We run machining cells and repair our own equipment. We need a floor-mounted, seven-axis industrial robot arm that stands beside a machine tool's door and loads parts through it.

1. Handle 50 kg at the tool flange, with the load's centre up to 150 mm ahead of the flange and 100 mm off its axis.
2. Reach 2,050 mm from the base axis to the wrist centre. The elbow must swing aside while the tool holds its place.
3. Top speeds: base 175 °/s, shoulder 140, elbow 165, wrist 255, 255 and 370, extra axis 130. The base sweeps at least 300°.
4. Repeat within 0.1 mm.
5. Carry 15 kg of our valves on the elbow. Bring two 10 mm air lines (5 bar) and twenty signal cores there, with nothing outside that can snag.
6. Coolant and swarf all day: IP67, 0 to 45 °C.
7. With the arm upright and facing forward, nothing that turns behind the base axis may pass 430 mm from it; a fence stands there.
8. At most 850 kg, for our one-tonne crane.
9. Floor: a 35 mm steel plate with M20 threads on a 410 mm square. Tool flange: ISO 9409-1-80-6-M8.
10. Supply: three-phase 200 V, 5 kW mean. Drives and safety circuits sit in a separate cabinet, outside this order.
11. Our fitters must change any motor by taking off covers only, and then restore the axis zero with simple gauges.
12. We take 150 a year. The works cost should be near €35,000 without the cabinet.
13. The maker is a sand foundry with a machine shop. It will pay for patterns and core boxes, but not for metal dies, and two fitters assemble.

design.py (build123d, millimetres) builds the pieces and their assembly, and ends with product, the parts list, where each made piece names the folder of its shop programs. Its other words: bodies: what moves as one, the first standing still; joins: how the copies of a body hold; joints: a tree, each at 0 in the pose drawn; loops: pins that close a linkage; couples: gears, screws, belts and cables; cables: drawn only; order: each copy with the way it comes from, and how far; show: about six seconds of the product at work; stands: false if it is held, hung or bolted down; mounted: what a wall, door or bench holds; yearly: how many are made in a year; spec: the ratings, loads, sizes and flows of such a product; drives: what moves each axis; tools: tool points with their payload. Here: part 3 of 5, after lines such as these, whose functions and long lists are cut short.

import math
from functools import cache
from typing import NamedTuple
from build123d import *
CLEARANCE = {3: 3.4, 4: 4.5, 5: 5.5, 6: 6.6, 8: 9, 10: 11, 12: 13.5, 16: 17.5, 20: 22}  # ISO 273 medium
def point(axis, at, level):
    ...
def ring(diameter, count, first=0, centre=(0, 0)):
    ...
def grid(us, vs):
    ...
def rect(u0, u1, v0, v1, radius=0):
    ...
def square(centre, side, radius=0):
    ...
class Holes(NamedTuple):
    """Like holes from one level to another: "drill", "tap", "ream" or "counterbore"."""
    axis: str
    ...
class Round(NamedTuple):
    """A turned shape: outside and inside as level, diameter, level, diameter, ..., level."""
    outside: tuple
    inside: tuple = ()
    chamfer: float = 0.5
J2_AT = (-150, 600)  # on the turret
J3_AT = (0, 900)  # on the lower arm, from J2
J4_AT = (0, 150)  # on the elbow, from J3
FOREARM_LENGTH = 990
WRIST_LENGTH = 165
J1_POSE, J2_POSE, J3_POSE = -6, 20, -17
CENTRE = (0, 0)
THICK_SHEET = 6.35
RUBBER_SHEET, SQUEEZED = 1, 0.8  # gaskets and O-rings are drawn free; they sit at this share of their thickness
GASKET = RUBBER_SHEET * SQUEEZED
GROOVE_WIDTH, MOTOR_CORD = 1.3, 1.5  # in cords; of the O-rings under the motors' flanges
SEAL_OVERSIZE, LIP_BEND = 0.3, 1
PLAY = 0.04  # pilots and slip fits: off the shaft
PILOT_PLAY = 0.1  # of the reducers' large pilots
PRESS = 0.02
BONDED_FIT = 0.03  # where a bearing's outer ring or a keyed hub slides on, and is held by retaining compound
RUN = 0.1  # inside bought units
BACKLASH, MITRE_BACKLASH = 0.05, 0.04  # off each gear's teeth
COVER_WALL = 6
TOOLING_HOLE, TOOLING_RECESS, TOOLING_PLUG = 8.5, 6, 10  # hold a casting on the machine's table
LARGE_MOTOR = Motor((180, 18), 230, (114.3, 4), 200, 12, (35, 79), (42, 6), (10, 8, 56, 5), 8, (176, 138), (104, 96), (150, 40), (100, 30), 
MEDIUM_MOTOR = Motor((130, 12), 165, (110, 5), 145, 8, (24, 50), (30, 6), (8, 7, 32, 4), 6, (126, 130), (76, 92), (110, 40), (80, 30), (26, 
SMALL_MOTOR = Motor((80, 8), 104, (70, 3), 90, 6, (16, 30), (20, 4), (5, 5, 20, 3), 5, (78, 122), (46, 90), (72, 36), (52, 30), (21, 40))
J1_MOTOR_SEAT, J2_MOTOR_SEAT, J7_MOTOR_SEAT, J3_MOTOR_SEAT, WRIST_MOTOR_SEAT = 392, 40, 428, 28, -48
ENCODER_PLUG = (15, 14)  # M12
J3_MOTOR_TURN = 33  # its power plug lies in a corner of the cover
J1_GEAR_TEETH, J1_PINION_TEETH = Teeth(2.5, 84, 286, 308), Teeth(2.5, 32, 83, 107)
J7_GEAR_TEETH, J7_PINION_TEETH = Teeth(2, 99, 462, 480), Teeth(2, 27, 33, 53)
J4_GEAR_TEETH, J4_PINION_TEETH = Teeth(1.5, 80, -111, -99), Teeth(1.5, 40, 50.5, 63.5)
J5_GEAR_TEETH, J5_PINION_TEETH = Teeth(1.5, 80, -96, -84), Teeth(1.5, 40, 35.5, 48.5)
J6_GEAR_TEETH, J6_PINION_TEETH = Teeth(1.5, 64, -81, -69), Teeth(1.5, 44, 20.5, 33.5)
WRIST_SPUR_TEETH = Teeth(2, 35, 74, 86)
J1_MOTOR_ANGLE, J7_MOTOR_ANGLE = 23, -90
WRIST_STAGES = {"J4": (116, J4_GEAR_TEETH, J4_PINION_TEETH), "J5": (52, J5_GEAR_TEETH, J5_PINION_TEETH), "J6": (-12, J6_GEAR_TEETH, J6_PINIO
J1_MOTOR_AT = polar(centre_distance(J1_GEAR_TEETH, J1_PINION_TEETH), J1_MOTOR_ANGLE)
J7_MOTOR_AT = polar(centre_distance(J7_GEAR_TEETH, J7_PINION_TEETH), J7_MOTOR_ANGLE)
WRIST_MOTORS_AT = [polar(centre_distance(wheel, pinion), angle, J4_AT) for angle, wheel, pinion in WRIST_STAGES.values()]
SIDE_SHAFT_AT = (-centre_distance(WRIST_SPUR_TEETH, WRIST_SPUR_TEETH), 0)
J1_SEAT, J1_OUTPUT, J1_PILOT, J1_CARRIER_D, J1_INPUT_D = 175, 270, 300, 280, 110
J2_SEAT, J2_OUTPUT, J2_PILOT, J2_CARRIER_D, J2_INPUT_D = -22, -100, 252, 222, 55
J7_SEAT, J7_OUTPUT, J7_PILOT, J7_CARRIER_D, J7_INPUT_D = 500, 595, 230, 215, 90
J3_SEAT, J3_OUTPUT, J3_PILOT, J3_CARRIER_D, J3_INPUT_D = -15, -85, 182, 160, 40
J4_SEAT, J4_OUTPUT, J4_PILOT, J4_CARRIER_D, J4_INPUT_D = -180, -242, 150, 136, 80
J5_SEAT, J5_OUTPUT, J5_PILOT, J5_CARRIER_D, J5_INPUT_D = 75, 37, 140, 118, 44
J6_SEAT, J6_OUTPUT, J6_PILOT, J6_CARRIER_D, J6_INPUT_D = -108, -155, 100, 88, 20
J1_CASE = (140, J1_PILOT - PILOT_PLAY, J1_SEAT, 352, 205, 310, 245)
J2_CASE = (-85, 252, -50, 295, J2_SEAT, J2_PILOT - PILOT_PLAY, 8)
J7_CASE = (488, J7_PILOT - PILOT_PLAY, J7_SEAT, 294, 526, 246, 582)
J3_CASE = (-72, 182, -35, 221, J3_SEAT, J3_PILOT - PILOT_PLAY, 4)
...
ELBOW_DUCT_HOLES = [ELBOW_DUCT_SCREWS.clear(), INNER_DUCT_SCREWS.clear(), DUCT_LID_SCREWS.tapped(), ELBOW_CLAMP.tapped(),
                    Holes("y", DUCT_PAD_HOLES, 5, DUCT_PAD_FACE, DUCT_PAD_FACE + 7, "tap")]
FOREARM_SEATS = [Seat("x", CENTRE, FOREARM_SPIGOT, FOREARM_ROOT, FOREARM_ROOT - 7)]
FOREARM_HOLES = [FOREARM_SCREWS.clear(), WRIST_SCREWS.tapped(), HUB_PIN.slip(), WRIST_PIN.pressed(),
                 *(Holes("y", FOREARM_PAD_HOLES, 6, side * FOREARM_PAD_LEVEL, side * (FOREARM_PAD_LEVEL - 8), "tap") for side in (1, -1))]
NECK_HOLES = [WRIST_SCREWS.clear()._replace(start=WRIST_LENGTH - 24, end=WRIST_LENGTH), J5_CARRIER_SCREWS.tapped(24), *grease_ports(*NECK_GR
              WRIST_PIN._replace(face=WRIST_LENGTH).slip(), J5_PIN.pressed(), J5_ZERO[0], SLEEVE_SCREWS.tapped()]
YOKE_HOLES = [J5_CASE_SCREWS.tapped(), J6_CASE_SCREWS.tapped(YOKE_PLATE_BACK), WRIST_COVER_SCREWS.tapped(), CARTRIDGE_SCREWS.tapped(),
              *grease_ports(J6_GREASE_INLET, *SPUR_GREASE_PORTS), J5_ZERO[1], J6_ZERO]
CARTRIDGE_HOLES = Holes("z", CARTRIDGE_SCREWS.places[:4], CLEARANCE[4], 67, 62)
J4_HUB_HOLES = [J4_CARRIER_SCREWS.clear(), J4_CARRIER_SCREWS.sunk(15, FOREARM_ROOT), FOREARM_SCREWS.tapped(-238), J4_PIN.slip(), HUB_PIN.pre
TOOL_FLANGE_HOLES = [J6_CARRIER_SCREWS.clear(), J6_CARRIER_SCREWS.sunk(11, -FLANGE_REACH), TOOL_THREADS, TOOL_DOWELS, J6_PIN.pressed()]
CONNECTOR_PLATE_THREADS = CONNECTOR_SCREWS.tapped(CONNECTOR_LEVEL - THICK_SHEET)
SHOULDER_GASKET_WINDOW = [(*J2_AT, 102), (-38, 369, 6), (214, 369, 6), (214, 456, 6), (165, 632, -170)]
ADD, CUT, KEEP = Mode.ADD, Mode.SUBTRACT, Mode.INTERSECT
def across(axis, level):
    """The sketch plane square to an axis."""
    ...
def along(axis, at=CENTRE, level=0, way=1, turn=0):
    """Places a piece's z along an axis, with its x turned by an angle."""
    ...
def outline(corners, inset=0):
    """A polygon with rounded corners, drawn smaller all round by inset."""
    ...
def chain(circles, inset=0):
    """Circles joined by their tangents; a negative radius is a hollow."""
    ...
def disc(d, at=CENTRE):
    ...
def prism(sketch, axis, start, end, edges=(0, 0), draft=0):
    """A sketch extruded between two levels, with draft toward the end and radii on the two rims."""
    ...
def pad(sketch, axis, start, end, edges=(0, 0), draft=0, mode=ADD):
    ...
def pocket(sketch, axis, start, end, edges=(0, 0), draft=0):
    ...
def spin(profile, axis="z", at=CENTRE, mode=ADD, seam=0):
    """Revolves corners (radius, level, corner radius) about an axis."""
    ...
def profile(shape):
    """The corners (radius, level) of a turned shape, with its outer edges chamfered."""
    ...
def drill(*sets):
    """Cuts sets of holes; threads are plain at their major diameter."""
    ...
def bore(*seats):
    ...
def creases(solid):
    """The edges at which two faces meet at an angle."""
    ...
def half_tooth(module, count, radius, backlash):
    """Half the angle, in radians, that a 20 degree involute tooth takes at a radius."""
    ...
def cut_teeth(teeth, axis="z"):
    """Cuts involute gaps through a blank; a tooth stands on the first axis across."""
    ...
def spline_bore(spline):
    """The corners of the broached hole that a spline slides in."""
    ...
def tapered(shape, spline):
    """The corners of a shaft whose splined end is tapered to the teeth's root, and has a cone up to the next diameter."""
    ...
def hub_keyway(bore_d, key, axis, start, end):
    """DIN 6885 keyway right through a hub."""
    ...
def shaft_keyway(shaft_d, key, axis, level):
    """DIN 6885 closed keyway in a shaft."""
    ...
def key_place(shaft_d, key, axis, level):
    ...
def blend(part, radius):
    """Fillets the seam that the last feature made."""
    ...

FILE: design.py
# ================================================================ lower arm
@cache
def lower_arm_casting():
    with BuildPart() as room:
        pad(outline(ARM_ROOM), "x", ARM_FRONT + ARM_WALL, ARM_REAR - ARM_WALL, (8, 8))
        spin(ARM_HUB_ROOM, "y")
        pad(disc(ARM_MOUTH), "y", ARM_SIDE, -190)
        pad(disc(ARM_RELIEF), "y", -140, J2_CARRIER_SCREWS.head + TOOLING_RECESS, (0, 3))
        pad(outline(ARM_TOP_OPENING), "z", 380, ARM_TOP)
        pad(outline(ARM_SIDE_PLATE.window), "y", ARM_SIDE, -200)
        pad(outline(ARM_FRONT_PLATE.window), "x", ARM_FRONT - 10, -125)
    with BuildPart() as hub:
        spin(ARM_HUB, "y", seam=90)
        for lug in (ARM_PIN_LUG, ARM_HEEL):
            pad(outline(lug), "y", *ARM_LUG_SPAN, (5, 5))
            blend(hub, 6)
    with BuildPart() as part:
        pad(outline(ARM_COLUMN), "x", ARM_FRONT, ARM_REAR, (16, 10))
        pad(outline(ARM_REAR_LUG), "y", *ARM_LUG_SPAN, (5, 5))
        blend(part, 10)
        pocket(disc(800), "z", ARM_TOP, 500)
        add(hub.part)
        add([prism(disc(ARM_FLANGE_D), "z", ARM_FLANGE_LEVEL, ARM_TOP, (3, 0)),
             prism(disc(238), "y", ARM_SIDE, ARM_SIDE + 10),
             prism(outline(ARM_SIDE_PLATE.corners), "y", ARM_SIDE, ARM_SIDE + 10),
             prism(outline(ARM_FRONT_PLATE.corners), "x", ARM_FRONT_PLATE.screws.face, ARM_FRONT + ARM_WALL),
             prism(outline(rect(-136, -95, 243, 305, 12)), "y", ARM_SIDE + 1, ARM_SIDE + 10),
             prism(outline(rect(-216, -184, 358, 420, 12)), "x", ARM_FRONT - 2, ARM_FRONT + 10),
             prism(outline(ARM_STOP_RIB), "x", -J2_STOP_FACE, J2_STOP_FACE, (2, 2))])
        add([room.part, prism(disc(ARM_RELIEF), "y", -60, J2_OUTPUT - TOOLING_RECESS, (0, 3)),
             *(prism(disc(24, at), "z", ARM_TOP, ARM_TOP - TOOLING_RECESS, draft=5) for at in ARM_TOOLING[2].places)], mode=CUT)
        pocket(disc(16, J2_OUTLET[1]), "x", ARM_FRONT - 5, J2_OUTLET[2])  # a flat for the plug
        pad(disc(20, ARM_CLAMP.at), "y", -104, ARM_CLAMP.face, draft=3)
    return part.part


def make_lower_arm():
    with BuildPart() as part:
        add(lower_arm_casting())
        bore(*ARM_SEATS)
        drill(*ARM_HOLES)
    return part.part

@cache
def j7_housing_casting():
    with BuildPart() as part:
        pad(outline(J7_PLATE), "z", ARM_TOP, J7_PLATE_TOP, (0, 3), 2)
        pad(chain(J7_PINION_BULGE), "z", ARM_TOP + 10, J7_SEAT - 1, (0, 6), 2)
        blend(part, 5)
        pad(disc(J7_DRUM_D), "z", ARM_TOP, J7_SEAT, draft=1.2)
        pocket(disc(J7_GEAR_ROOM + 4), "z", J7_SEAT, J7_PLATE_TOP, (0, 4), 2)
        for at in J7_HOUSING_TOOLING.places:
            pocket(disc(18, at), "z", ARM_TOP, ARM_TOP + TOOLING_RECESS, draft=5)
    return part.part


def make_j7_housing():
    with BuildPart() as part:
        add(j7_housing_casting())
        bore(*J7_HOUSING_SEATS)
        drill(*J7_HOUSING_HOLES)
    return part.part


@cache
def upper_link_casting():
    with BuildPart() as part:
        pad(outline(LINK_COLUMN), "x", -LINK_HALF_WIDTH, LINK_HALF_WIDTH, (18, 18))
        pad(outline(LINK_STOP_LUG), "y", -165, -125, (4, 4))
        blend(part, LINK_BLEND)
        spin(LINK_DRUM, seam=-90)
        blend(part, LINK_BLEND)
        spin(LINK_HEAD, "y", J3_AT, seam=-90)
        blend(part, LINK_BLEND)
        pad(outline(LINK_PLATE.corners), "y", LINK_PLATE.screws.face, -185)
        pad(outline(LINK_REAR_STOP_LUG), "x", J3_REAR_STOP_FACE - 22, J3_REAR_STOP_FACE, (3, 0))
        pad(outline(rect(-50, 60, -168, -128, 8)), "z", 985, 1019, (0, 3))
        pad(outline(rect(-22, 22, 596, 640, 6)), "y", 110, 148, (0, 3))
        pad(outline(rect(-20, 20, 594, 622, 6)), "x", 110, 146, (0, 3))
        spin(LINK_DRUM_ROOM, mode=CUT)
        pocket(outline(LINK_ROOM), "x", ARM_WALL - LINK_HALF_WIDTH, LINK_HALF_WIDTH - ARM_WALL, (8, 8))
        spin(LINK_HEAD_ROOM, "y", J3_AT, CUT)
        pocket(disc(LINK_MOUTH, J3_AT), "y", LINK_SIDE, -180)
        pocket(disc(LINK_RELIEF, J3_AT), "y", -120, J3_CARRIER_SCREWS.head + TOOLING_RECESS, (0, 3))
        pocket(disc(LINK_RELIEF, J3_AT), "y", -40, J3_OUTPUT - TOOLING_RECESS, (0, 3))
        pocket(outline(LINK_PLATE.window), "y", LINK_PLATE.screws.face, -180)
    return part.part


def make_upper_link():
    with BuildPart() as part:
        add(upper_link_casting())
        bore(*LINK_SEATS)
        drill(*LINK_HOLES)
    return part.part


# ================================================================ elbow
def elbow_box(inset):
    with BuildPart() as part:
        pad(outline(ELBOW_SIDE_VIEW, inset), "y", ELBOW_NEAR_SIDE + inset, 200, (2 if inset else 8, 0))
        pad(outline(ELBOW_END_VIEW, inset), "x", -200, ELBOW_REAR - inset * 1.4, mode=KEEP)
        pocket(outline(ELBOW_SCOOP, -inset), "z", 0, 400)
    return part.part


def wrist_gear_drum(wall):
    """The stepped room round the three gears, which clears the J3 reducer's flange; or its outside"""
    (front, rear), step, edge = WRIST_GEAR_ROOM, J6_GEAR_TEETH.start, 6 if wall else 3
    with BuildPart() as part:
        pad(disc(J5_GEAR_TEETH.tip + 2 * (GEAR_ROOM_GAP + wall), J4_AT), "x", front - wall, step + wall, (0, edge))
        pad(disc(J6_GEAR_TEETH.tip + 2 * (GEAR_ROOM_GAP + wall), J4_AT), "x", front, rear + wall * 1.5, (0, edge))
    return part.part


def wrist_gear_room(wall):
    """Closed grease room round the three gears and their pinions"""
    front, rear = WRIST_GEAR_ROOM
    with BuildPart() as part:
        add(wrist_gear_drum(wall))
        for at in WRIST_MOTORS_AT:
            pad(chain([(*at, SMALL_MOTOR.pilot[0] / 2 + 2 + wall), (*J4_AT, 5 + wall)]), "x", front - wall, rear + wall * 1.5)
    return part.part


@cache
def elbow_housing_casting():
    with BuildPart() as room:
        add(elbow_box(ELBOW_WALL))
        pocket(disc(236), "y", -60, J3_MOTOR_SEAT + 3)
        pad(disc(202), "y", J3_MOTOR_SEAT + 3, ELBOW_BARREL_SPAN[1])
        add(wrist_gear_room(GEAR_ROOM_WALL), mode=CUT)
        pocket(disc(22, GEAR_ROOM_DRAINS["J4"][1]), "z", 30, 80)  # a boss round the drain
        pocket(outline(ELBOW_ANVIL), "z", 120, 144)
        pocket(disc(ELBOW_NOSE_D, J4_AT), "x", J4_SEAT, -150)
        pocket(disc(ELBOW_THROAT + 24, J4_AT), "x", -150, -125)
        for at in WRIST_MOTORS_AT:
            pocket(outline(square(at, 82, 14)), "x", -70, WRIST_MOTOR_SEAT)
    with BuildPart() as barrel:
        spin(ELBOW_BARREL, "y", seam=90)
        pad(outline(rect(-22, 22, -28, 164, 8)), "z", -138, -110, (4, 0))
        blend(barrel, 3)
    with BuildPart() as part:
        add(elbow_box(0))
        for x in (-100, -30):  # pads for the 15 kg load
            pad(chain([(x, -48, 14), (x + 0.5, 0, 17), (x, 48, 14), (x - 0.5, 0, 17)]), "z", 330, 352, (0, 3), 10)
            blend(part, 8)
        pad(outline(rect(104, 146, -42, 42, 8)), "z", 295, 312, (0, 2), 5)
        blend(part, 3)
        add(barrel.part)
        pad(disc(ELBOW_NOSE_D, J4_AT), "x", J4_SEAT, -118)
        add(wrist_gear_drum(GEAR_ROOM_WALL))
        pad(outline(ELBOW_INLET), "x", *ELBOW_INLET_SPAN, (3, 3))
        pad(outline(OUTLET_PLATE.corners), "y", 150, OUTLET_PLATE.screws.face)
        pad(chain([(0, 70, 30), (0, 44, 12)]), "x", J4_SEAT + 1, -160)
        pad(outline(ELBOW_SIDE_PAD), "y", ELBOW_NEAR_SIDE - 4, ELBOW_NEAR_SIDE + 5)
        pad(disc(36, (34, 146)), "y", ELBOW_NEAR_SIDE - 4, ELBOW_NEAR_SIDE + 5, (2, 0))
        add(room.part, mode=CUT)
        add(wrist_gear_room(0), mode=CUT)
        pocket(disc(ELBOW_THROAT, J4_AT), "x", J4_SEAT, -110)
        pocket(disc(J3_INPUT_D + 6), "y", ELBOW_BARREL_SPAN[0], 40)
        pocket(disc(14, GEAR_ROOM_DRAINS["J4"][1]), "z", 30, GEAR_ROOM_DRAINS["J4"][2])  # a flat for the plug
        pocket(outline(ELBOW_INLET_WINDOW), "y", ELBOW_INLET_FACE, -90)
        pocket(outline(rect(-160, -70, 230, 320, 12)), "y", -132, -88, (8, 0))
        pocket(outline(ELBOW_REAR_PLATE.window), "x", 125, ELBOW_REAR)
        pocket(outline(OUTLET_PLATE.window), "y", 140, OUTLET_PLATE.screws.face)
    return part.part


def make_elbow_housing():
    with BuildPart() as part:
        add(elbow_housing_casting())
        bore(*ELBOW_SEATS)
        drill(ELBOW_PLUG.spot_faces(), *ELBOW_HOLES)
    return part.part


def j3_hood(inset):
    rim = ELBOW_BARREL_SPAN[1] + GASKET
    with BuildPart() as part:
        pad(chain(J3_COVER_HOOD, inset), "y", rim, 300, draft=6)
        pad(outline(J3_COVER_CROWN, inset), "z", -120, 120, mode=KEEP)
        fillet([e for e in creases(part.part) if e.center().Y > rim + 1], 10 - inset)
    return part.part


@cache
def j3_motor_cover_casting():
    rim = ELBOW_BARREL_SPAN[1] + GASKET
    with BuildPart() as part:
        pad(disc(J3_COVER_D), "y", rim, rim + COVER_FLANGE, (0, 2), 2)
        add(j3_hood(0))
        blend(part, 3)
        add(j3_hood(COVER_WALL), mode=CUT)
    return part.part


def make_j3_motor_cover():
    with BuildPart() as part:
        add(j3_motor_cover_casting())
        drill(*J3_COVER_SPOTS, *J3_COVER_HOLES)
    return part.part


@cache
def elbow_duct_casting():
    rim = ELBOW_INLET_FACE - GASKET
    with BuildPart() as part:
        spin(ELBOW_DUCT_DISH, "y", seam=120)
        pad(chain(TEARDROP), "y", ELBOW_DUCT_BACK - 3, ELBOW_DUCT_FACE)
        fillet([e for e in part.edges(Select.NEW) if e.center().Y < ELBOW_DUCT_BACK - 4], 10)
        pad(outline(ELBOW_DUCT_HOOD), "x", -161, -69, (9, 9))
        pad(outline(ELBOW_DUCT_FLANGE), "y", rim, rim - COVER_FLANGE)
        pad(outline(DUCT_PAD), "y", -286, DUCT_PAD_FACE, (0, 2))
        pocket(chain(TEARDROP, DUCT_WALL), "y", ELBOW_DUCT_BACK - 10, ELBOW_DUCT_FACE + 14, (3, 3))
        pocket(chain(TEARDROP, 15), "y", ELBOW_DUCT_FACE + 20, ELBOW_DUCT_FACE)
        spin([(0, -221), (128, -221, 3), (66, -274), (0, -274)], "y", mode=CUT)
        pocket(outline(ELBOW_DUCT_HOOD, DUCT_WALL), "x", -154, -76, (3, 3))
        pocket(outline(rect(-150, -80, 180, 279, 10)), "y", rim, -200)
        pocket(disc(120), "y", ELBOW_DUCT_BACK, -230)
        pad(disc(16, ELBOW_CLAMP.at), "y", ELBOW_DUCT_BACK - 8, ELBOW_CLAMP.face, draft=3)
    return part.part


def make_elbow_duct():
    with BuildPart() as part:
        add(elbow_duct_casting())
        drill(*ELBOW_DUCT_SPOTS, *ELBOW_DUCT_HOLES)
    return part.part


# ================================================================ forearm and wrist
def wrist_flange():
    return (outline(square(CENTRE, WRIST_FLANGE_SIDE)) & disc(WRIST_FLANGE_CORNERS)).face()


@cache
def forearm_casting():
    with BuildPart() as part:
        spin(FOREARM_TUBE, "x", seam=-90)
        pad(wrist_flange(), "x", FOREARM_END + 30, FOREARM_END, (3, 0))
        blend(part, 6)
        pad(disc(WRIST_SPIGOT - PLAY), "x", FOREARM_END, FOREARM_END - 5)
        for circles in FOREARM_PADS:
            for side in (1, -1):
                pad(chain(circles), "y", side * 38, side * FOREARM_PAD_LEVEL, (0, 2), 5)
                blend(part, 3)
        pad(outline(FOREARM_TOP_PAD), "y", 0, 42, (0, 2), 3)
        spin(FOREARM_BORE, "x", mode=CUT)
    return part.part


def make_forearm():
    with BuildPart() as part:
        add(forearm_casting())
        bore(*FOREARM_SEATS)
        drill(*FOREARM_HOLES)
    return part.part


@cache
def wrist_neck_casting():
    with BuildPart() as part:
        spin(NECK, "x")
        pad(chain([(40, 0, 10), (95, 0, 10)]), "y", -28, -42, (0, 4), 5)
        blend(part, 3)
        spin(NECK_HEAD, "y", seam=180)
        pad(wrist_flange(), "x", WRIST_LENGTH - 24, WRIST_LENGTH, (2, 0))
        pocket(disc(NECK_GEAR_ROOM_D), "x", 0, NECK_COLLAR_BACK, (0, 2))
        pocket(disc(NECK_COLLAR_D), "x", NECK_COLLAR_BACK, MITRE_ABUTMENT)
        pocket(disc(NECK_ROOM_D), "x", MITRE_ABUTMENT, WRIST_LENGTH)
        pocket(disc(NECK_ROOM_D + 4), "y", -27, 40, (3, 0))
        pocket(disc(NECK_SIDE_BORE), "y", NECK_HEAD_SIDE, 0)
    return part.part


def make_wrist_neck():
    with BuildPart() as part:
        add(wrist_neck_casting())
        bore(*NECK_SEATS)
        drill(*NECK_HOLES)
    return part.part


@cache
def wrist_yoke_casting():
    with BuildPart() as part:
        pad(outline(YOKE_PLATE), "x", J6_SEAT, YOKE_PLATE_BACK, (0, 4))
        pad(chain(YOKE_RING), "y", *YOKE_RING_SPAN, (1.5, 0))
        pad(chain(YOKE_OVAL), "y", *YOKE_OVAL_SPAN, (0, 8))
        pad(disc(YOKE_BOSS_D), "y", YOKE_OVAL_SPAN[1], YOKE_BOSS_FACE, (0, 2))
        pad(chain(YOKE_NOSE), "y", -54, 22, (0, 3))
        pocket(disc(NECK_SWING[0]), "y", NECK_SWING[1], 30)
        pocket(outline(rect(-103, -85, -6, 6, 3)), "z", J6_GREASE_INLET[2], 80)  # a flat for the plug
        pocket(outline(square(CENTRE, J6_CASE_FLATS + 2)), "x", J6_SEAT, -130)
        pocket(chain(YOKE_POCKET), "y", YOKE_OVAL_SPAN[0], YOKE_POCKET_FLOOR, (0, 3))
    return part.part


def make_wrist_yoke():
    with BuildPart() as part:
        add(wrist_yoke_casting())
        bore(*YOKE_SEATS)
        drill(*YOKE_HOLES)
    return part.part


# ================================================================ turned pieces and gears
def turned(shape, axis="z", *holes):
    with BuildPart() as part:
        spin(profile(shape), axis, seam=180)
        if holes:
            drill(*holes)
    return part.part


def gear(blank, teeth, axis="z", key=None, holes=(), spline=None):
    with BuildPart() as part:
        spin(profile(blank), axis)
        if key:
            hub_keyway(min(blank.inside[1::2]), key, axis, blank.outside[0], blank.outside[-1])
        if spline:
            pocket(outline(spline_bore(spline)), axis, blank.outside[0], blank.outside[-1])
        if holes:
            drill(*holes)
        cut_teeth(teeth, axis)
    return part.part


def splined_shaft(shape, spline, keyway):
    (d, key, level), (length, under) = keyway, SPLINE_RELIEF
    with BuildPart() as part:
        spin(tapered(shape, spline), seam=180)
        spin(rect((spline.root - under) / 2, spline.tip, spline.start - length, spline.start), mode=CUT, seam=180)
        shaft_keyway(d, key, "z", level)
        cut_teeth(spline)
    return part.part


def keyed_shaft(shape, keys):
    with BuildPart() as part:
        spin(profile(shape), seam=180)
        for d, key, level in keys:
            shaft_keyway(d, key, "z", level)
    return part.part


def make_j1_centre_gear():
    return gear(J1_GEAR, J1_GEAR_TEETH, holes=[J1_GEAR_SCREWS.clear()])


def make_j7_centre_gear():
    return gear(J7_GEAR, J7_GEAR_TEETH, holes=[J7_GEAR_SCREWS.clear()])


def make_j4_gear():
    return gear(J4_GEAR, J4_GEAR_TEETH, "x", holes=[J4_GEAR_SCREWS.clear(), J4_GEAR_SCREWS.sunk(10, J4_GEAR_TEETH.end)])


def make_j5_gear():
    return gear(J5_GEAR, J5_GEAR_TEETH, "x", spline=J5_SPLINE)


def make_j6_gear():
    return gear(J6_GEAR, J6_GEAR_TEETH, "x", spline=J6_SPLINE)


def make_j1_pinion():
    return gear(J1_PINION, J1_PINION_TEETH, key=LARGE_MOTOR.key)


def make_j7_pinion():
    return gear(J7_PINION, J7_PINION_TEETH, key=MEDIUM_MOTOR.key)


def make_j4_pinion():
    return gear(J4_PINION, J4_PINION_TEETH, key=SMALL_MOTOR.key)


def make_j5_pinion():
    return gear(J5_PINION, J5_PINION_TEETH, key=SMALL_MOTOR.key)


def make_j6_pinion():
    return gear(J6_PINION, J6_PINION_TEETH, key=SMALL_MOTOR.key)


@cache
def make_wrist_spur_gear():
    return gear(WRIST_SPUR, WRIST_SPUR_TEETH, key=SPUR_KEY)


def make_j5_drive_shaft():
    return splined_shaft(J5_SHAFT, J5_SPLINE, J5_SHAFT_KEY)


def make_j6_drive_shaft():
    return splined_shaft(J6_SHAFT, J6_SPLINE, J6_SHAFT_KEY)


def make_wrist_shaft():
    return keyed_shaft(WRIST_SHAFT, WRIST_SHAFT_KEYS)


def make_bearing_cartridge():
    with BuildPart() as part:
        spin(profile(CARTRIDGE), seam=180)
        groove(CARTRIDGE_RING)
        drill(CARTRIDGE_HOLES)
    return part.part


def make_bearing_sleeve():
    return turned(BEARING_SLEEVE, "z", SLEEVE_HOLES)


def make_j1_guide_tube():
    return turned(J1_TUBE, "z", J1_TUBE_SCREWS.clear())


def make_j1_tube_liner():
    with BuildPart() as part:
        spin(J1_LINER)
    return part.part


def make_j7_guide_tube():
    return turned(J7_TUBE, "z", J7_TUBE_SCREWS.clear())


def make_j4_hub():
    return turned(J4_HUB, "x", *J4_HUB_HOLES)


def make_tool_flange():
    return turned(TOOL_FLANGE, "x", *TOOL_FLANGE_HOLES)


def make_j5_cap():
    with BuildPart() as part:
        spin(J5_CAP, "y", seam=15)
        drill(J5_CASE_SCREWS.clear(), *grease_ports(J5_DRAIN))
    return part.part


# ================================================================ plates and gaskets
def lid(sketch, screws, *holes, cutouts=()):
    under = screws.face - screws.way * GASKET
    with BuildPart() as part:
        extrude(across(screws.axis, under) * sketch, abs(screws.head - under), point(screws.axis, CENTRE, -screws.way))
        for corners in cutouts:
            pocket(outline(corners), screws.axis, under, screws.head)
        drill(screws.clear(), *holes)
    return part.part


def gasket(sketch, window, screws, *holes):
    with BuildPart() as part:
        extrude(across(screws.axis, screws.face) * (sketch - window), RUBBER_SHEET, point(screws.axis, CENTRE, -screws.way))
        drill(screws.clear(), *holes)
    return part.part


def bulkhead_holes(plate, places):
    return plate.screws.clear()._replace(places=places, d=BULKHEAD_HOLE)


def plate_gasket(plate):
    return gasket(outline(plate.corners), outline(plate.window), plate.screws)

def make_bottom_plate():
    return lid(disc(BOTTOM_RECESS[0] - 4), BOTTOM_SCREWS, BASE_CLAMP.tapped(THICK_SHEET))


def make_connector_plate():
    w, h = CONNECTOR_CUTOUT
    return lid(outline(CONNECTOR_PLATE.corners), CONNECTOR_PLATE.screws, CONNECTOR_PLATE_THREADS, bulkhead_holes(CONNECTOR_PLATE, BASE_AIR_AT),
               cutouts=[rect(y - w / 2, y + w / 2, z - h / 2, z + h / 2, 3) for y, z in CONNECTORS_AT])


def make_battery_plate():
    return lid(outline(BATTERY_PLATE.corners), BATTERY_PLATE.screws, STANDOFF_HOLES)


def make_arm_side_plate():
    return lid(outline(ARM_SIDE_PLATE.corners), ARM_SIDE_PLATE.screws)


def make_arm_front_plate():
    return lid(outline(ARM_FRONT_PLATE.corners), ARM_FRONT_PLATE.screws)


def make_link_plate():
    return lid(outline(LINK_PLATE.corners), LINK_PLATE.screws)


def make_elbow_rear_plate():
    return lid(outline(ELBOW_REAR_PLATE.corners), ELBOW_REAR_PLATE.screws, bulkhead_holes(ELBOW_REAR_PLATE, [USER_SOCKET_AT]))


def make_outlet_plate():
    return lid(outline(OUTLET_PLATE.corners), OUTLET_PLATE.screws, bulkhead_holes(OUTLET_PLATE, OUTLET_AIR_AT))


def make_duct_lid():
    return lid(chain(TEARDROP), DUCT_LID_SCREWS)


def make_wrist_cover():
    return lid(chain(YOKE_OVAL), WRIST_COVER_SCREWS)


def make_shoulder_back_plate():
    with BuildPart() as part:
        extrude(across("y", DUCT_FACE) * chain(CABLE_COVER), THICK_SHEET)
        pocket(outline(BACK_PLATE_WINDOW), "y", DUCT_FACE, BACK_PLATE_FACE)
        pocket(disc(BACK_PLATE_BORE, J2_AT), "y", DUCT_FACE, BACK_PLATE_FACE)
        drill(BACK_PLATE_SCREWS.clear(), CABLE_COVER_SCREWS.tapped(DUCT_FACE), SHOULDER_CLAMP.tapped(THICK_SHEET))
    return part.part


def make_j2_seal_track():
    bore_d, outside, thickness = SEAL_TRACK
    with BuildPart() as part:
        pad((disc(outside) - disc(bore_d)).face(), "y", DUCT_FACE, DUCT_FACE + thickness)
    return part.part


def make_bottom_gasket():
    return gasket(disc(BOTTOM_RECESS[0] - 4), disc(BOTTOM_OPENING), BOTTOM_SCREWS)


def make_connector_gasket():
    return plate_gasket(CONNECTOR_PLATE)


def make_battery_gasket():
    return plate_gasket(BATTERY_PLATE)


def make_arm_side_gasket():
    return plate_gasket(ARM_SIDE_PLATE)


def make_arm_front_gasket():
    return plate_gasket(ARM_FRONT_PLATE)


def make_link_gasket():
    return plate_gasket(LINK_PLATE)


def make_elbow_rear_gasket():
    return plate_gasket(ELBOW_REAR_PLATE)


def make_outlet_gasket():
    return plate_gasket(OUTLET_PLATE)


def make_duct_gasket():
    return gasket(outline(ELBOW_DUCT_FLANGE), outline(ELBOW_INLET_WINDOW), ELBOW_DUCT_SCREWS, INNER_DUCT_SCREWS.clear())


def make_duct_lid_gasket():
    return gasket(chain(TEARDROP), chain(TEARDROP, 15), DUCT_LID_SCREWS)


def make_wrist_gasket():
    return gasket(chain(YOKE_OVAL), chain(YOKE_POCKET), WRIST_COVER_SCREWS)


def make_j1_cover_gasket():
    return gasket(outline(MOTOR_BOX), outline(MOTOR_BOX, 20), J1_COVER_SCREWS)


def make_j2_cover_gasket():
    return gasket(chain(J2_COVER), chain(CHEEK_ROOM), J2_COVER_SCREWS)


def make_j3_cover_gasket():
    return gasket(disc(J3_COVER_D), disc(202), J3_COVER_SCREWS)


def make_shoulder_gasket():
    return gasket(chain(CABLE_COVER), chain(SHOULDER_GASKET_WINDOW), CABLE_COVER_SCREWS)


def make_battery_board():
    with BuildPart() as part:
        with BuildSketch():
            RectangleRounded(*BOARD_SIZE[:2], BOARD_RADIUS)
            with Locations(*BOARD_HOLES):
                Circle(1.6, mode=CUT)
            with Locations(*HOLDER_HOLES):
                Circle(1.3, mode=CUT)
        extrude(amount=BOARD_SIZE[2])
    return part.part


# ================================================================ bought reducers
def race(start, end):
    """The middle third of a length, where a unit's bearings hold one part in the other."""
    return start + (end - start) / 3, end - (end - start) / 3


def groove(o_ring):
    axis, d, level, cord, way = o_ring
    depth, width = SQUEEZED * cord, GROOVE_WIDTH * cord
    section = rect(d / 2, d / 2 + width, level, level - way * depth) if way else rect(d / 2 - depth, d / 2, level - width / 2, level + width / 2)
    spin(section, axis, mode=CUT, seam=4)


def reducer_case(axis, case, carrier_d, screws, *o_rings, drain=None):
    a, b = race(case[0], case[-1])
    with BuildPart() as part:
        spin(profile(Round(case, (case[0], carrier_d + RUN, a, carrier_d + 10, b, carrier_d + RUN, case[-1]))), axis, seam=4)
        for o_ring in o_rings:
            groove(o_ring)
        drill(screws.clear())
        if drain:
            drill(*grease_ports(drain))
    return part.part


def make_j5_reducer_case():
    with BuildPart() as part:
        add(reducer_case("y", J5_CASE, J5_CARRIER_D, J5_CASE_SCREWS, J5_CASE_RING, J5_CAP_RING))
        pad((disc(J5_CARRIER_D + 4) - disc(J5_INPUT_D + RUN)).face(), "y", J5_CASE[-1], J5_CASE[-1] - END_SHIELD)
        drill(J5_CARRIER_SCREWS.sunk(14, J5_CASE[-1]))
    return part.part


def make_j6_reducer_case():
    with BuildPart() as part:
        add(reducer_case("x", J6_CASE, J6_CARRIER_D, J6_CASE_SCREWS, J6_CASE_RING))
        pad((disc(J6_CARRIER_D + 4) - disc(J6_INPUT_D + RUN)).face(), "x", J6_CASE[-1], J6_CASE[-1] - END_SHIELD)
        pad(outline(square(CENTRE, J6_CASE_FLATS)), "x", J6_CASE[0], J6_CASE[-1], mode=KEEP)
        pocket(disc(TOOL_FLANGE.outside[1] + 2), "x", J6_CASE[0], TOOL_FLANGE.outside[-1] + 1)
        drill(*grease_ports(J6_DRAIN), Holes("x", ring(29, 4), 5, J6_CASE[-1], J6_CASE[-1] - END_SHIELD))
    return part.part


def reducer_carrier(axis, case, carrier_d, output, input_d, input_span, end_bores, *holes, shield=0, o_rings=()):
    start, end = (case[0], output) if abs(output - case[-1]) < abs(output - case[0]) else (output, case[-1] - shield)
    a, b = race(case[0], case[-1])
    c, d = race(*input_span)
    with BuildPart() as part:
        spin(profile(Round((start, carrier_d - PILOT_PLAY, a + RUN, carrier_d + 10 - RUN, b - RUN, carrier_d - PILOT_PLAY, end))), axis, seam=4)
        pocket(disc(input_d + RUN), axis, input_span[0] - RUN, input_span[1] + RUN)
        pocket(disc(input_d + 8), axis, c, d)
        for bore_d, level in zip(end_bores, (start, end)):
            if bore_d:
                pocket(disc(bore_d), axis, c, level)
        for o_ring in o_rings:
            groove(o_ring)
        drill(*holes)
    return part.part


def reducer_input(axis, input_d, span, bore_d=0, screws=None, motor=None, stub=None, fit=PRESS):
    """Hollow and tapped for a centre gear, bored for a motor's shaft, or with a keyed stub for a mitre gear."""
    c, d = race(*span)
    with BuildPart() as part:
        spin(profile(Round((span[0], input_d - PLAY, c + RUN, input_d + 8 - RUN, d - RUN, input_d - PLAY, span[1]))), axis, seam=180)
        if screws:
            pocket(disc(bore_d), axis, *span)
            drill(screws.tapped())
        if motor:
            pocket(disc(motor.shaft[0]), axis, span[1], span[1] - motor.shaft[1])
            hub_keyway(motor.shaft[0], motor.key, axis, span[1], span[1] - motor.shaft[1])
        if stub:
            mitre, key, level = stub
            pad(disc(mitre[3] + fit), axis, min(span, key=abs), math.copysign(mitre[5] + 0.5, level))
            shaft_keyway(mitre[3], key, axis, level)
    return part.part


def make_j1_reducer_carrier():
    return reducer_carrier("z", J1_CASE, J1_CARRIER_D, J1_OUTPUT, J1_INPUT_D, J1_INPUT_SPAN, (SEAL_70[0] + PLAY, 0), J1_CARRIER_SCREWS.clear(),
                           J1_CARRIER_SCREWS.sunk(20, J1_CASE[0]), TURRET_SCREWS.tapped(), J1_TUBE_SCREWS.tapped(), J1_PIN.pressed(), o_rings=[J1_CARRIER_RING])


def make_j2_reducer_carrier():
    return reducer_carrier("y", J2_CASE, J2_CARRIER_D, J2_OUTPUT, J2_INPUT_D, J2_INPUT_SPAN, (J2_CARRIER_BORE, 0), J2_CARRIER_SCREWS.tapped(),
                           J2_PIN.pressed(), o_rings=[J2_CARRIER_RING, J2_INNER_RING])


def make_j7_reducer_carrier():
    return reducer_carrier("z", J7_CASE, J7_CARRIER_D, J7_OUTPUT, J7_INPUT_D, J7_INPUT_SPAN, (0, SEAL_55[0] + PLAY), J7_CARRIER_SCREWS.clear(),
                           J7_CARRIER_SCREWS.sunk(20, J7_CASE[0]), J7_TUBE_SCREWS.tapped(), J7_PIN.pressed(), o_rings=[J7_CARRIER_RING])


def make_j3_reducer_carrier():
    return reducer_carrier("y", J3_CASE, J3_CARRIER_D, J3_OUTPUT, J3_INPUT_D, J3_INPUT_SPAN, (J3_CARRIER_BORE, 0), J3_CARRIER_SCREWS.tapped(),
                           J3_PIN.pressed(), o_rings=[J3_CARRIER_RING, J3_INNER_RING])


def make_j4_reducer_carrier():
    return reducer_carrier("x", J4_CASE, J4_CARRIER_D, J4_OUTPUT, J4_INPUT_D, J4_INPUT_SPAN, (J4_INPUT_BORE, 0), J4_CARRIER_SCREWS.tapped(),
                           J4_PIN.pressed(), o_rings=[J4_CARRIER_RING])


def make_j5_reducer_carrier():
    return reducer_carrier("y", J5_CASE, J5_CARRIER_D, J5_OUTPUT, J5_INPUT_D, J5_INPUT_SPAN, (J5_INPUT_D + RUN, 0), J5_CARRIER_SCREWS.clear(),
                           J5_CARRIER_SCREWS.sunk(14, J5_CASE[-1]), J5_PIN.slip(), shield=END_SHIELD + 0.5, o_rings=[J5_CARRIER_RING])


def make_j6_reducer_carrier():
    return reducer_carrier("x", J6_CASE, J6_CARRIER_D, J6_OUTPUT, J6_INPUT_D, J6_INPUT_SPAN, (), J6_CARRIER_SCREWS.tapped(), J6_PIN.slip(), shield=END_SHIELD + 0.5)


def make_j6_reducer_input():
    span = [level - SIDE_SHAFT_AT[0] for level in J6_INPUT_SPAN]
    return reducer_input("x", J6_INPUT_D, span, stub=(SMALL_MITRE, KEY_3, -J6_SHAFT_KEY[2]), fit=-BONDED_FIT)


@cache
def make_mitre_gear(sizes):
    """Straight bevel gear of 45 degrees; the apex is the origin."""
    module, count, face, bore_d, hub_d, front, back = sizes
    cone, lean = module * count / math.sqrt(2), math.sqrt(0.5)
    toe = 1 - face / cone

    def spot(height, share=1):
        return (cone + height) * lean * share, (cone - height) * lean * share

    def gap(share):
        sides = [(h, side) for side in (1, -1) for h in (-1.2 * module, -0.5 * module, 0, 0.5 * module, 1.1 * module)[::side]]
        corners = []
        for height, side in sides:
            half = math.pi / (count / lean) - half_tooth(module, count / lean, cone + height, MITRE_BACKLASH)
            r, z = spot(height, share)
            corners.append((r, side * (cone + height) * half * share, z))
        return Wire.make_polygon(corners)

    root, tip = -1.8 * module, 0.8 * module
    with BuildPart() as part:
        spin([(bore_d / 2, back), (bore_d / 2, max(front, spot(root, toe)[1])), spot(root, toe), spot(tip, toe), spot(tip), spot(root),
              (hub_d / 2, spot(root)[1]), (hub_d / 2, back)])
        hub_keyway(bore_d, KEY_3 if bore_d < 12 else KEY_4, "z", 0, back)
        cutter = Solid.make_loft([gap(toe - 0.1), gap(1.05)], ruled=True)
        add([Rot(0, 0, 360 * (k + 0.5) / count) * cutter for k in range(count)], mode=CUT)
    return part.part


# ================================================================ bought motors: the flange's face is z = 0
def rotor_span(motor):
    return -(motor.stator[1] + motor.rotor[1]) / 2, -(motor.stator[1] - motor.rotor[1]) / 2


@cache
def make_motor_stator(motor):
    rear, front = rotor_span(motor)
    with BuildPart() as part:
        pad((outline(square(CENTRE, motor.flange[0])) & disc(motor.corners)).face(), "z", 0, -motor.flange[1])
        pad(disc(motor.pilot[0] - PLAY), "z", 0, motor.pilot[1])
        with BuildSketch():
            RegularPolygon(motor.stator[0] / 2, 8, major_radius=False, rotation=22.5)
        extrude(amount=-motor.stator[1])
        pocket(disc(motor.shoulder[0] + RUN), "z", -motor.stator[1], motor.pilot[1])
        pocket(disc(motor.rotor[0] + 1.6), "z", rear - RUN, front + RUN)
        drill(Holes("z", ring(motor.circle, 4, 45), CLEARANCE[motor.screw], 0, -motor.flange[1]))
    return part.part


def motor_key_place(motor):
    return key_place(motor.shaft[0], motor.key, "z", motor.shaft[1] - motor.key[2] / 2 - 3)


@cache
def make_motor_rotor(motor):
    rear, front = rotor_span(motor)
    tail = -motor.stator[1] - motor.brake[1] - motor.encoder[1] / 2
    with BuildPart() as part:
        spin(profile(Round((tail, motor.shoulder[0], rear, motor.rotor[0], front, *motor.shoulder, motor.shaft[0] - PLAY / 2, motor.shaft[1]))), seam=180)
        add(motor_key_place(motor) * make_key(motor.key), mode=CUT)
        drill(shaft_end_thread(motor))
    return part.part


def shaft_end_thread(motor):
    return Holes("z", [CENTRE], motor.end_thread, motor.shaft[1], motor.shaft[1] - 3 * motor.end_thread, "tap")


@cache
def make_motor_brake(motor):
    with BuildPart() as part:
        pad(disc(motor.brake[0]), "z", -motor.stator[1], -motor.stator[1] - motor.brake[1], (0, 3))
        pocket(disc(motor.shoulder[0] + RUN), "z", 0, -300)
    return part.part


def encoder_socket(motor):
    """Where the cable leaves the encoder's plug, along z."""
    return along("x", (0, -motor.stator[1] - motor.brake[1] - motor.encoder[1] / 2), motor.encoder[0] / 2 + ENCODER_PLUG[1])


@cache
def make_motor_encoder(motor):
    """The encoder's cap, with its keyed plug."""
    front, (d, length) = -motor.stator[1] - motor.brake[1], ENCODER_PLUG
    tip = encoder_socket(motor).position
    with BuildPart() as part:
        pad(disc(motor.encoder[0]), "z", front, front - motor.encoder[1], (0, 4))
        spin(profile(Round((0, d - 3, tip.X - length + 3, d, tip.X))), "x", (0, tip.Z))
        pocket(disc(motor.shoulder[0] + RUN), "z", front, front - motor.encoder[1] / 2 - 1)
    return part.part


def plug_reach(motor):
    return (motor.stator[0] + motor.plug[0]) / 2 + 2


@cache
def make_motor_plug(motor):
    """The angled power socket, which swivels about x on the brake's side, with the cable's keyed plug and its coupling nut along z."""
    d, length = motor.plug
    with BuildPart() as part:
        spin(profile(Round((-d / 2, d - 3, d / 2, d, length - d / 2, d - 5, length), chamfer=1)), "z", (plug_reach(motor), 0))
        pad(disc(d - 6), "x", motor.brake[0] / 2, plug_reach(motor))
    return part.part


# ================================================================ standard parts
SOCKET_KEY = {"ISO4762": {4: 3, 5: 4, 6: 5, 8: 6, 10: 8, 12: 10, 16: 14, 20: 17}, "ISO7380": {3: 2, 4: 2.5, 5: 3, 8: 5}}
CAP_HEAD = {4: 7, 5: 8.5, 6: 10, 8: 13, 10: 16, 12: 18, 16: 24, 20: 30}


@cache
def make_screw(standard, m, length):
    r, height = (CAP_HEAD[m] / 2, m) if standard == "ISO4762" else (0.95 * m, 0.55 * m)
    head = [(r, 0.9 * height), (r - 0.1 * m, height)] if standard == "ISO4762" else [(r, 0.2 * height), (0.75 * r, 0.72 * height), (0.42 * r, height)]
    with BuildPart() as part:
        spin([(0, -length), (m / 2 - 0.5, -length), (m / 2, 0.5 - length), (m / 2, 0), (r, 0), *head, (0, height)])
        with BuildSketch(Plane.XY.offset(height)):
            RegularPolygon(SOCKET_KEY[standard][m] / 2, 6, major_radius=False)
        extrude(amount=-0.55 * height, mode=CUT)
    return part.part


@cache
def make_key(key):
    width, height, length, _ = key
    with BuildPart() as part:
        with BuildSketch(Plane.YZ):
            SlotOverall(length, width, rotation=90)
        extrude(amount=height)
    return part.part


@cache
def make_ring(bore_d, outside, width):
    with BuildPart() as part:
        with BuildSketch():
            Circle(outside / 2)
            Circle(bore_d / 2, mode=CUT)
        extrude(amount=width)
    return part.part


def ball_track(bearing, play):
    """Where a bearing's rings meet; the row of balls is drawn as a ridge."""
    bore_d, outside, width = bearing
    a, b = race(0, width)
    land, crest = (bore_d + share * (outside - bore_d) + play for share in (0.32, 0.7))
    return 0, land, a - play / 2, crest, b + play / 2, land, width


@cache
def make_inner_ring(bearing):
    return turned(Round(ball_track(bearing, 0), (0, bearing[0], bearing[2]), 0))


@cache
def make_outer_ring(bearing):
    return turned(Round((0, *bearing[1:]), ball_track(bearing, PLAY), 0))


@cache
def make_shaft_seal(seal):
    """Its back is z = 0; the open side faces the grease."""
    shaft, rim, width = seal[0] / 2, (seal[1] + SEAL_OVERSIZE) / 2, seal[2]
    lip = 0.98 * shaft  # drawn free
    with BuildPart() as part:
        spin([(shaft + 1, 0), (rim, 0), (rim, width), (rim - 2, width), (rim - 2, 2), (shaft + 3, 2), (shaft + 3, width - 1), (lip, width - 1), (lip, width - 3)])
    return part.part


def make_face_seal(seal):
    inner, rim, width = seal[0] / 2, (seal[1] + SEAL_OVERSIZE) / 2, seal[2] + LIP_BEND  # drawn free
    with BuildPart() as part:
        spin([(inner, 0), (rim, 0), (rim, 5), (inner + 4, 5), (rim, width), (rim - 2, width), (inner, 5)])
    return part.part


@cache
def make_circlip():
    with BuildPart() as part:
        add(make_ring(11.5, 16, 1))
        pocket(outline(rect(-10, 0, -1, 1)), "z", 0, 1)
    return part.part


@cache
def make_stop_pad():
    length, width, height = STOP_PAD
    screws = pad_screws("z", CENTRE, 0, 1)
    with BuildPart() as part:
        pad(outline(rect(-length / 2, length / 2, -width / 2, width / 2, 4)), "z", 0, height, (0, 2))
        drill(screws.clear(), screws.sunk(12, height))
    return part.part


@cache
def make_connector(columns, rows, contact):
    """Bulkhead housing with its insert."""
    (w, h, height), (u, v) = CONNECTOR_SIZE, CONNECTOR_CUTOUT
    cutout = rect(-u / 2, u / 2, -v / 2, v / 2, 3)
    with BuildPart() as part:
        pad(outline(rect(-w / 2, w / 2, -h / 2, h / 2, 4)), "z", 0, 4)
        pad(outline(cutout, -3.5), "z", 4, height)
        pad(outline(cutout, 1), "z", 0, -CONNECTOR_DEPTH)
        pocket(outline(cutout), "z", height, height - 8)
        drill(Holes("z", CONNECTOR_HOLES, CLEARANCE[4], 0, 4), Holes("z", grid(columns, rows), contact, height, 10))
    return part.part


def hexagon(flats):
    return outline(ring(flats / math.cos(math.radians(30)), 6))


@cache
def make_air_fitting():
    """A bulkhead union with a push-in socket at either end."""
    (thread, _, length), (inside, outside) = BULKHEAD_THREAD, AIR_UNION_ENDS
    with BuildPart() as part:
        pad(disc(18), "z", inside, outside, (1.5, 1.5))
        pad(hexagon(BULKHEAD_NUT[0]), "z", 0, 6)
        pad(disc(thread), "z", 0, -length)
        drill(Holes("z", [CENTRE], 6.5, inside, outside))
        drill(Holes("z", [CENTRE], AIR_TUBE + 0.2, inside, inside + AIR_SOCKET), Holes("z", [CENTRE], AIR_TUBE + 0.2, outside, outside - AIR_SOCKET))
    return part.part


def make_user_socket():
    """A round panel socket under its screw cap."""
    thread, _, length = BULKHEAD_THREAD
    with BuildPart() as part:
        pad(hexagon(27), "z", 0, 4)
        pad(disc(26), "z", 4, 20, (0, 2))
        pad(disc(thread), "z", 0, -length)
    return part.part


@cache
def make_grease_nipple():
    with BuildPart() as part:
        spin([(0, -5.5), (3, -5.5), (3, 3), (2.2, 5.5), (3.25, 7.5), (2.2, 10), (0, 10)])
        pad(hexagon(7), "z", 0, 3)
    return part.part


@cache
def make_dowel(size):
    return turned(Round((0, *size)))


@cache
def make_diamond_pin():
    """Its lower half is pressed in; the upper one is relieved along x, toward the round dowel or the pilot."""
    d, length = DOWEL
    with BuildPart() as part:
        spin(profile(Round((0, d + PRESS, length / 2, d, length))))
        for side in (1, -1):
            pocket(outline([(side * 0.35 * d, 0), (side * 0.1 * d, d / 2), (side * d, d / 2), (side * d, -d / 2), (side * 0.1 * d, -d / 2)]), "z", length / 2, length)
    return part.part


@cache
def make_o_ring(bore_d, cord):
    with BuildPart() as part:
        Torus((bore_d + cord) / 2, cord / 2)
    return part.part


@cache
def make_plug(m):
    """A hexagon socket set screw, as long as it is thick."""
    with BuildPart() as part:
        spin([(0, -m), (m / 2 - 0.6, -m), (m / 2, 0.6 - m), (m / 2, 0), (0, 0)])
        pocket(hexagon(m / 2), "z", 0, -0.39 * m)
    return part.part


@cache
def make_bulkhead_nut():
    with BuildPart() as part:
        pad(hexagon(BULKHEAD_NUT[0]), "z", 0, BULKHEAD_NUT[1])
        pocket(disc(BULKHEAD_THREAD[0]), "z", 0, BULKHEAD_NUT[1])
    return part.part


@cache
def make_standoff():
    with BuildPart() as part:
        pad(disc(STANDOFF_D + 3 * PRESS), "z", 0, STANDOFF)
        pocket(disc(BOARD_SCREWS.m), "z", STANDOFF, STANDOFF - STANDOFF_THREAD)
    return part.part


def make_earth_lug():
    """The barrel points along x."""
    with BuildPart() as part:
        pad(chain([(0, 0, 6), (12, 0, 2.5)]), "z", 0, EARTH_SCREW.head - EARTH_SCREW.face)
        pad(disc(6, (0, EARTH_LUG_RISE)), "x", 10, EARTH_LUG_LENGTH)
        pocket(disc(6.4), "z", 0, 2)
    return part.part


def make_cable_clamp(body, clamp):
    """The band is drawn tight round the cables, which pass along x."""
    (width, band), cables = CLAMP_BAND, bundle(body, clamp)
    with BuildPart() as part:
        pad(disc(CLAMP_STUD[0]), "z", -CLAMP_STUD[1], 0)
        pad(hexagon(10), "z", 0, clamp.reach)
        pad(chain(cables, -band), "x", -width / 2, width / 2)
        pocket(chain(cables), "x", -width, width)
    return part.part


# ================================================================ places of the links and the turning parts
def mesh(direction, wheel, pinion, wheel_turn=0):
    """The turn of a pinion that lies in a direction from its wheel."""
    return direction + 180 + 180 / pinion.count + (direction - wheel_turn) * wheel.count / pinion.count


def twist(axis, angle):
    return along(axis, turn=angle) * along(axis).inverse()


BASE = Pos(0, 0, FLOOR_PLATE)
TURRET = BASE * Rot(0, 0, J1_POSE)
SHOULDER = TURRET * Pos(point("y", J2_AT, 0))
ARM = SHOULDER * Rot(0, J2_POSE, 0)
LINK_HEAD_PLACE = ARM * Pos(point("y", J3_AT, 0))
ELBOW = LINK_HEAD_PLACE * Rot(0, J3_POSE, 0)
FOREARM = ELBOW * Pos(point("x", J4_AT, 0))
WRIST = FOREARM * Pos(-FOREARM_LENGTH, 0, 0)
MOTORS = {"J1": TURRET * along("z", J1_MOTOR_AT, J1_MOTOR_SEAT, -1, 90), "J2": SHOULDER * along("y", CENTRE, J2_MOTOR_SEAT, -1, 270),
          "J7": ARM * along("z", J7_MOTOR_AT, J7_MOTOR_SEAT, 1, 180), "J3": ELBOW * along("y", CENTRE, J3_MOTOR_SEAT, -1, J3_MOTOR_TURN),
          **{joint: ELBOW * along("x", at, WRIST_MOTOR_SEAT, -1) for joint, at in zip(("J4", "J5", "J6"), WRIST_MOTORS_AT)}}
LARGE, MEDIUM, SMALL = ("J1", "J2"), ("J7", "J3"), ("J4", "J5", "J6")
MOTOR_SIZES = {joint: motor for motor, joints in ((LARGE_MOTOR, LARGE), (MEDIUM_MOTOR, MEDIUM), (SMALL_MOTOR, SMALL)) for joint in joints}
# Where the encoder's plug and the power socket stand round each motor, and how far the socket is swivelled away from the flange
PLUG_TURNS = {"J1": (45, 0, 0), "J2": (-20, 0, 0), "J7": (60, 0, 225), "J3": (66, 0, 0), "J4": (-45, 90, 0), "J5": (0, 0, 0), "J6": (-45, 180, 0)}
ENCODERS = {joint: MOTORS[joint] * Rot(0, 0, turn) for joint, (turn, _, _) in PLUG_TURNS.items()}
POWER_PLUGS = {joint: MOTORS[joint] * Pos(0, 0, -MOTOR_SIZES[joint].stator[1] - MOTOR_SIZES[joint].brake[1] / 2) * Rot(0, 0, turn) * Rot(swivel, 0, 0)
               for joint, (_, turn, swivel) in PLUG_TURNS.items()}

ROTORS = {"J1": TURRET * along("z", J1_MOTOR_AT, J1_MOTOR_SEAT, -1, mesh(J1_MOTOR_ANGLE, J1_GEAR_TEETH, J1_PINION_TEETH)),
          "J2": SHOULDER * along("y", CENTRE, J2_MOTOR_SEAT, -1), "J3": ELBOW * along("y", CENTRE, J3_MOTOR_SEAT, -1),
          "J7": ARM * along("z", J7_MOTOR_AT, J7_MOTOR_SEAT, 1, mesh(J7_MOTOR_ANGLE, J7_GEAR_TEETH, J7_PINION_TEETH)),
          **{joint: ELBOW * along("x", at, WRIST_MOTOR_SEAT, -1, mesh(*WRIST_STAGES[joint])) for joint, at in zip(SMALL, WRIST_MOTORS_AT)}}
DOWEL_LINE = Vector(1, 0).get_angle(Vector(J7_DOWELS_AT[1]) - Vector(J7_DOWELS_AT[0]))
GREASED = {"J1": TURRET, "J2": TURRET, "J7": ARM, "J3": ELBOW, "J4": ELBOW}
GREASE_PLUGS = [("base", BASE, J1_DRAIN), ("turret", TURRET, GEAR_ROOM_DRAINS["J1"]), ("lower arm", ARM, GEAR_ROOM_DRAINS["J7"]), ("lower arm", ARM, J7_DRAIN),
                ("elbow", ELBOW, GEAR_ROOM_DRAINS["J4"]), ("elbow", FOREARM, J4_DRAIN), *(("forearm", WRIST, port) for port in NECK_GREASE_PORTS),
                *(("wrist", WRIST, port) for port in (*SPUR_GREASE_PORTS, J5_DRAIN, J6_GREASE_INLET, J6_DRAIN))]
TOOLING_PLUGS = [ARM * along("y", at, holes.start, -1) for holes in (ARM_WEB_HOLES, LINK_WEB_HOLES) for at in holes.places]
# Each clocking dowel: its link, its place and the piece that it is pressed into
PINS = {"Diamond pin-2": (TURRET, J1_PIN, "J1 reducer carrier"), "Diamond pin-3": (ARM, J2_PIN, "J2 reducer carrier"), "Diamond pin-4": (ARM, J7_PIN, "J7 reducer carrier"),
        "Diamond pin-5": (LINK_HEAD_PLACE, J3_PIN, "J3 reducer carrier"), "Small dowel-1": (FOREARM, J4_PIN, "J4 reducer carrier"),
        "Small dowel-2": (FOREARM, HUB_PIN, "J4 hub"), "Small dowel-3": (FOREARM, WRIST_PIN, "Forearm"),
        "Small dowel-4": (WRIST, J5_PIN, "Wrist neck"), "Small dowel-5": (WRIST, J6_PIN, "Tool flange")}
AIR_UNIONS = [*(BASE * along("x", at, CONNECTOR_LEVEL) for at in BASE_AIR_AT), *(ELBOW * along("y", at, OUTLET_PLATE.screws.head) for at in OUTLET_AIR_AT)]
USER_SOCKET = ELBOW * along("x", USER_SOCKET_AT, ELBOW_REAR_PLATE.screws.head)
BULKHEAD_NUTS = [place * along("z", level=-THICK_SHEET, way=-1) for place in (*AIR_UNIONS, USER_SOCKET)]
EARTH_LUG = BASE * along("x", EARTH_SCREW.places[0], EARTH_SCREW.face)
O_RINGS = {"J1 case": (BASE, J1_CASE_RING), "J1 carrier": (TURRET, J1_CARRIER_RING), "J2 case": (SHOULDER, J2_CASE_RING), "J2 carrier": (ARM, J2_CARRIER_RING),
           "J7 case": (ARM, J7_CASE_RING), "J7 carrier": (ARM, J7_CARRIER_RING), "J3 case": (ELBOW, J3_CASE_RING), "J3 carrier": (LINK_HEAD_PLACE, J3_CARRIER_RING),
           "J4 case": (FOREARM, J4_CASE_RING), "J4 carrier": (FOREARM, J4_CARRIER_RING), "J5 case": (WRIST, J5_CASE_RING), "J5 carrier": (WRIST, J5_CARRIER_RING),
           "J2 inner": (ARM, J2_INNER_RING), "J3 inner": (LINK_HEAD_PLACE, J3_INNER_RING),
           "J5 cap": (WRIST, J5_CAP_RING), "J6 case": (WRIST, J6_CASE_RING), "Cartridge": (WRIST * along("y", way=-1), CARTRIDGE_RING)}
SHAFTS = WRIST * along("x")
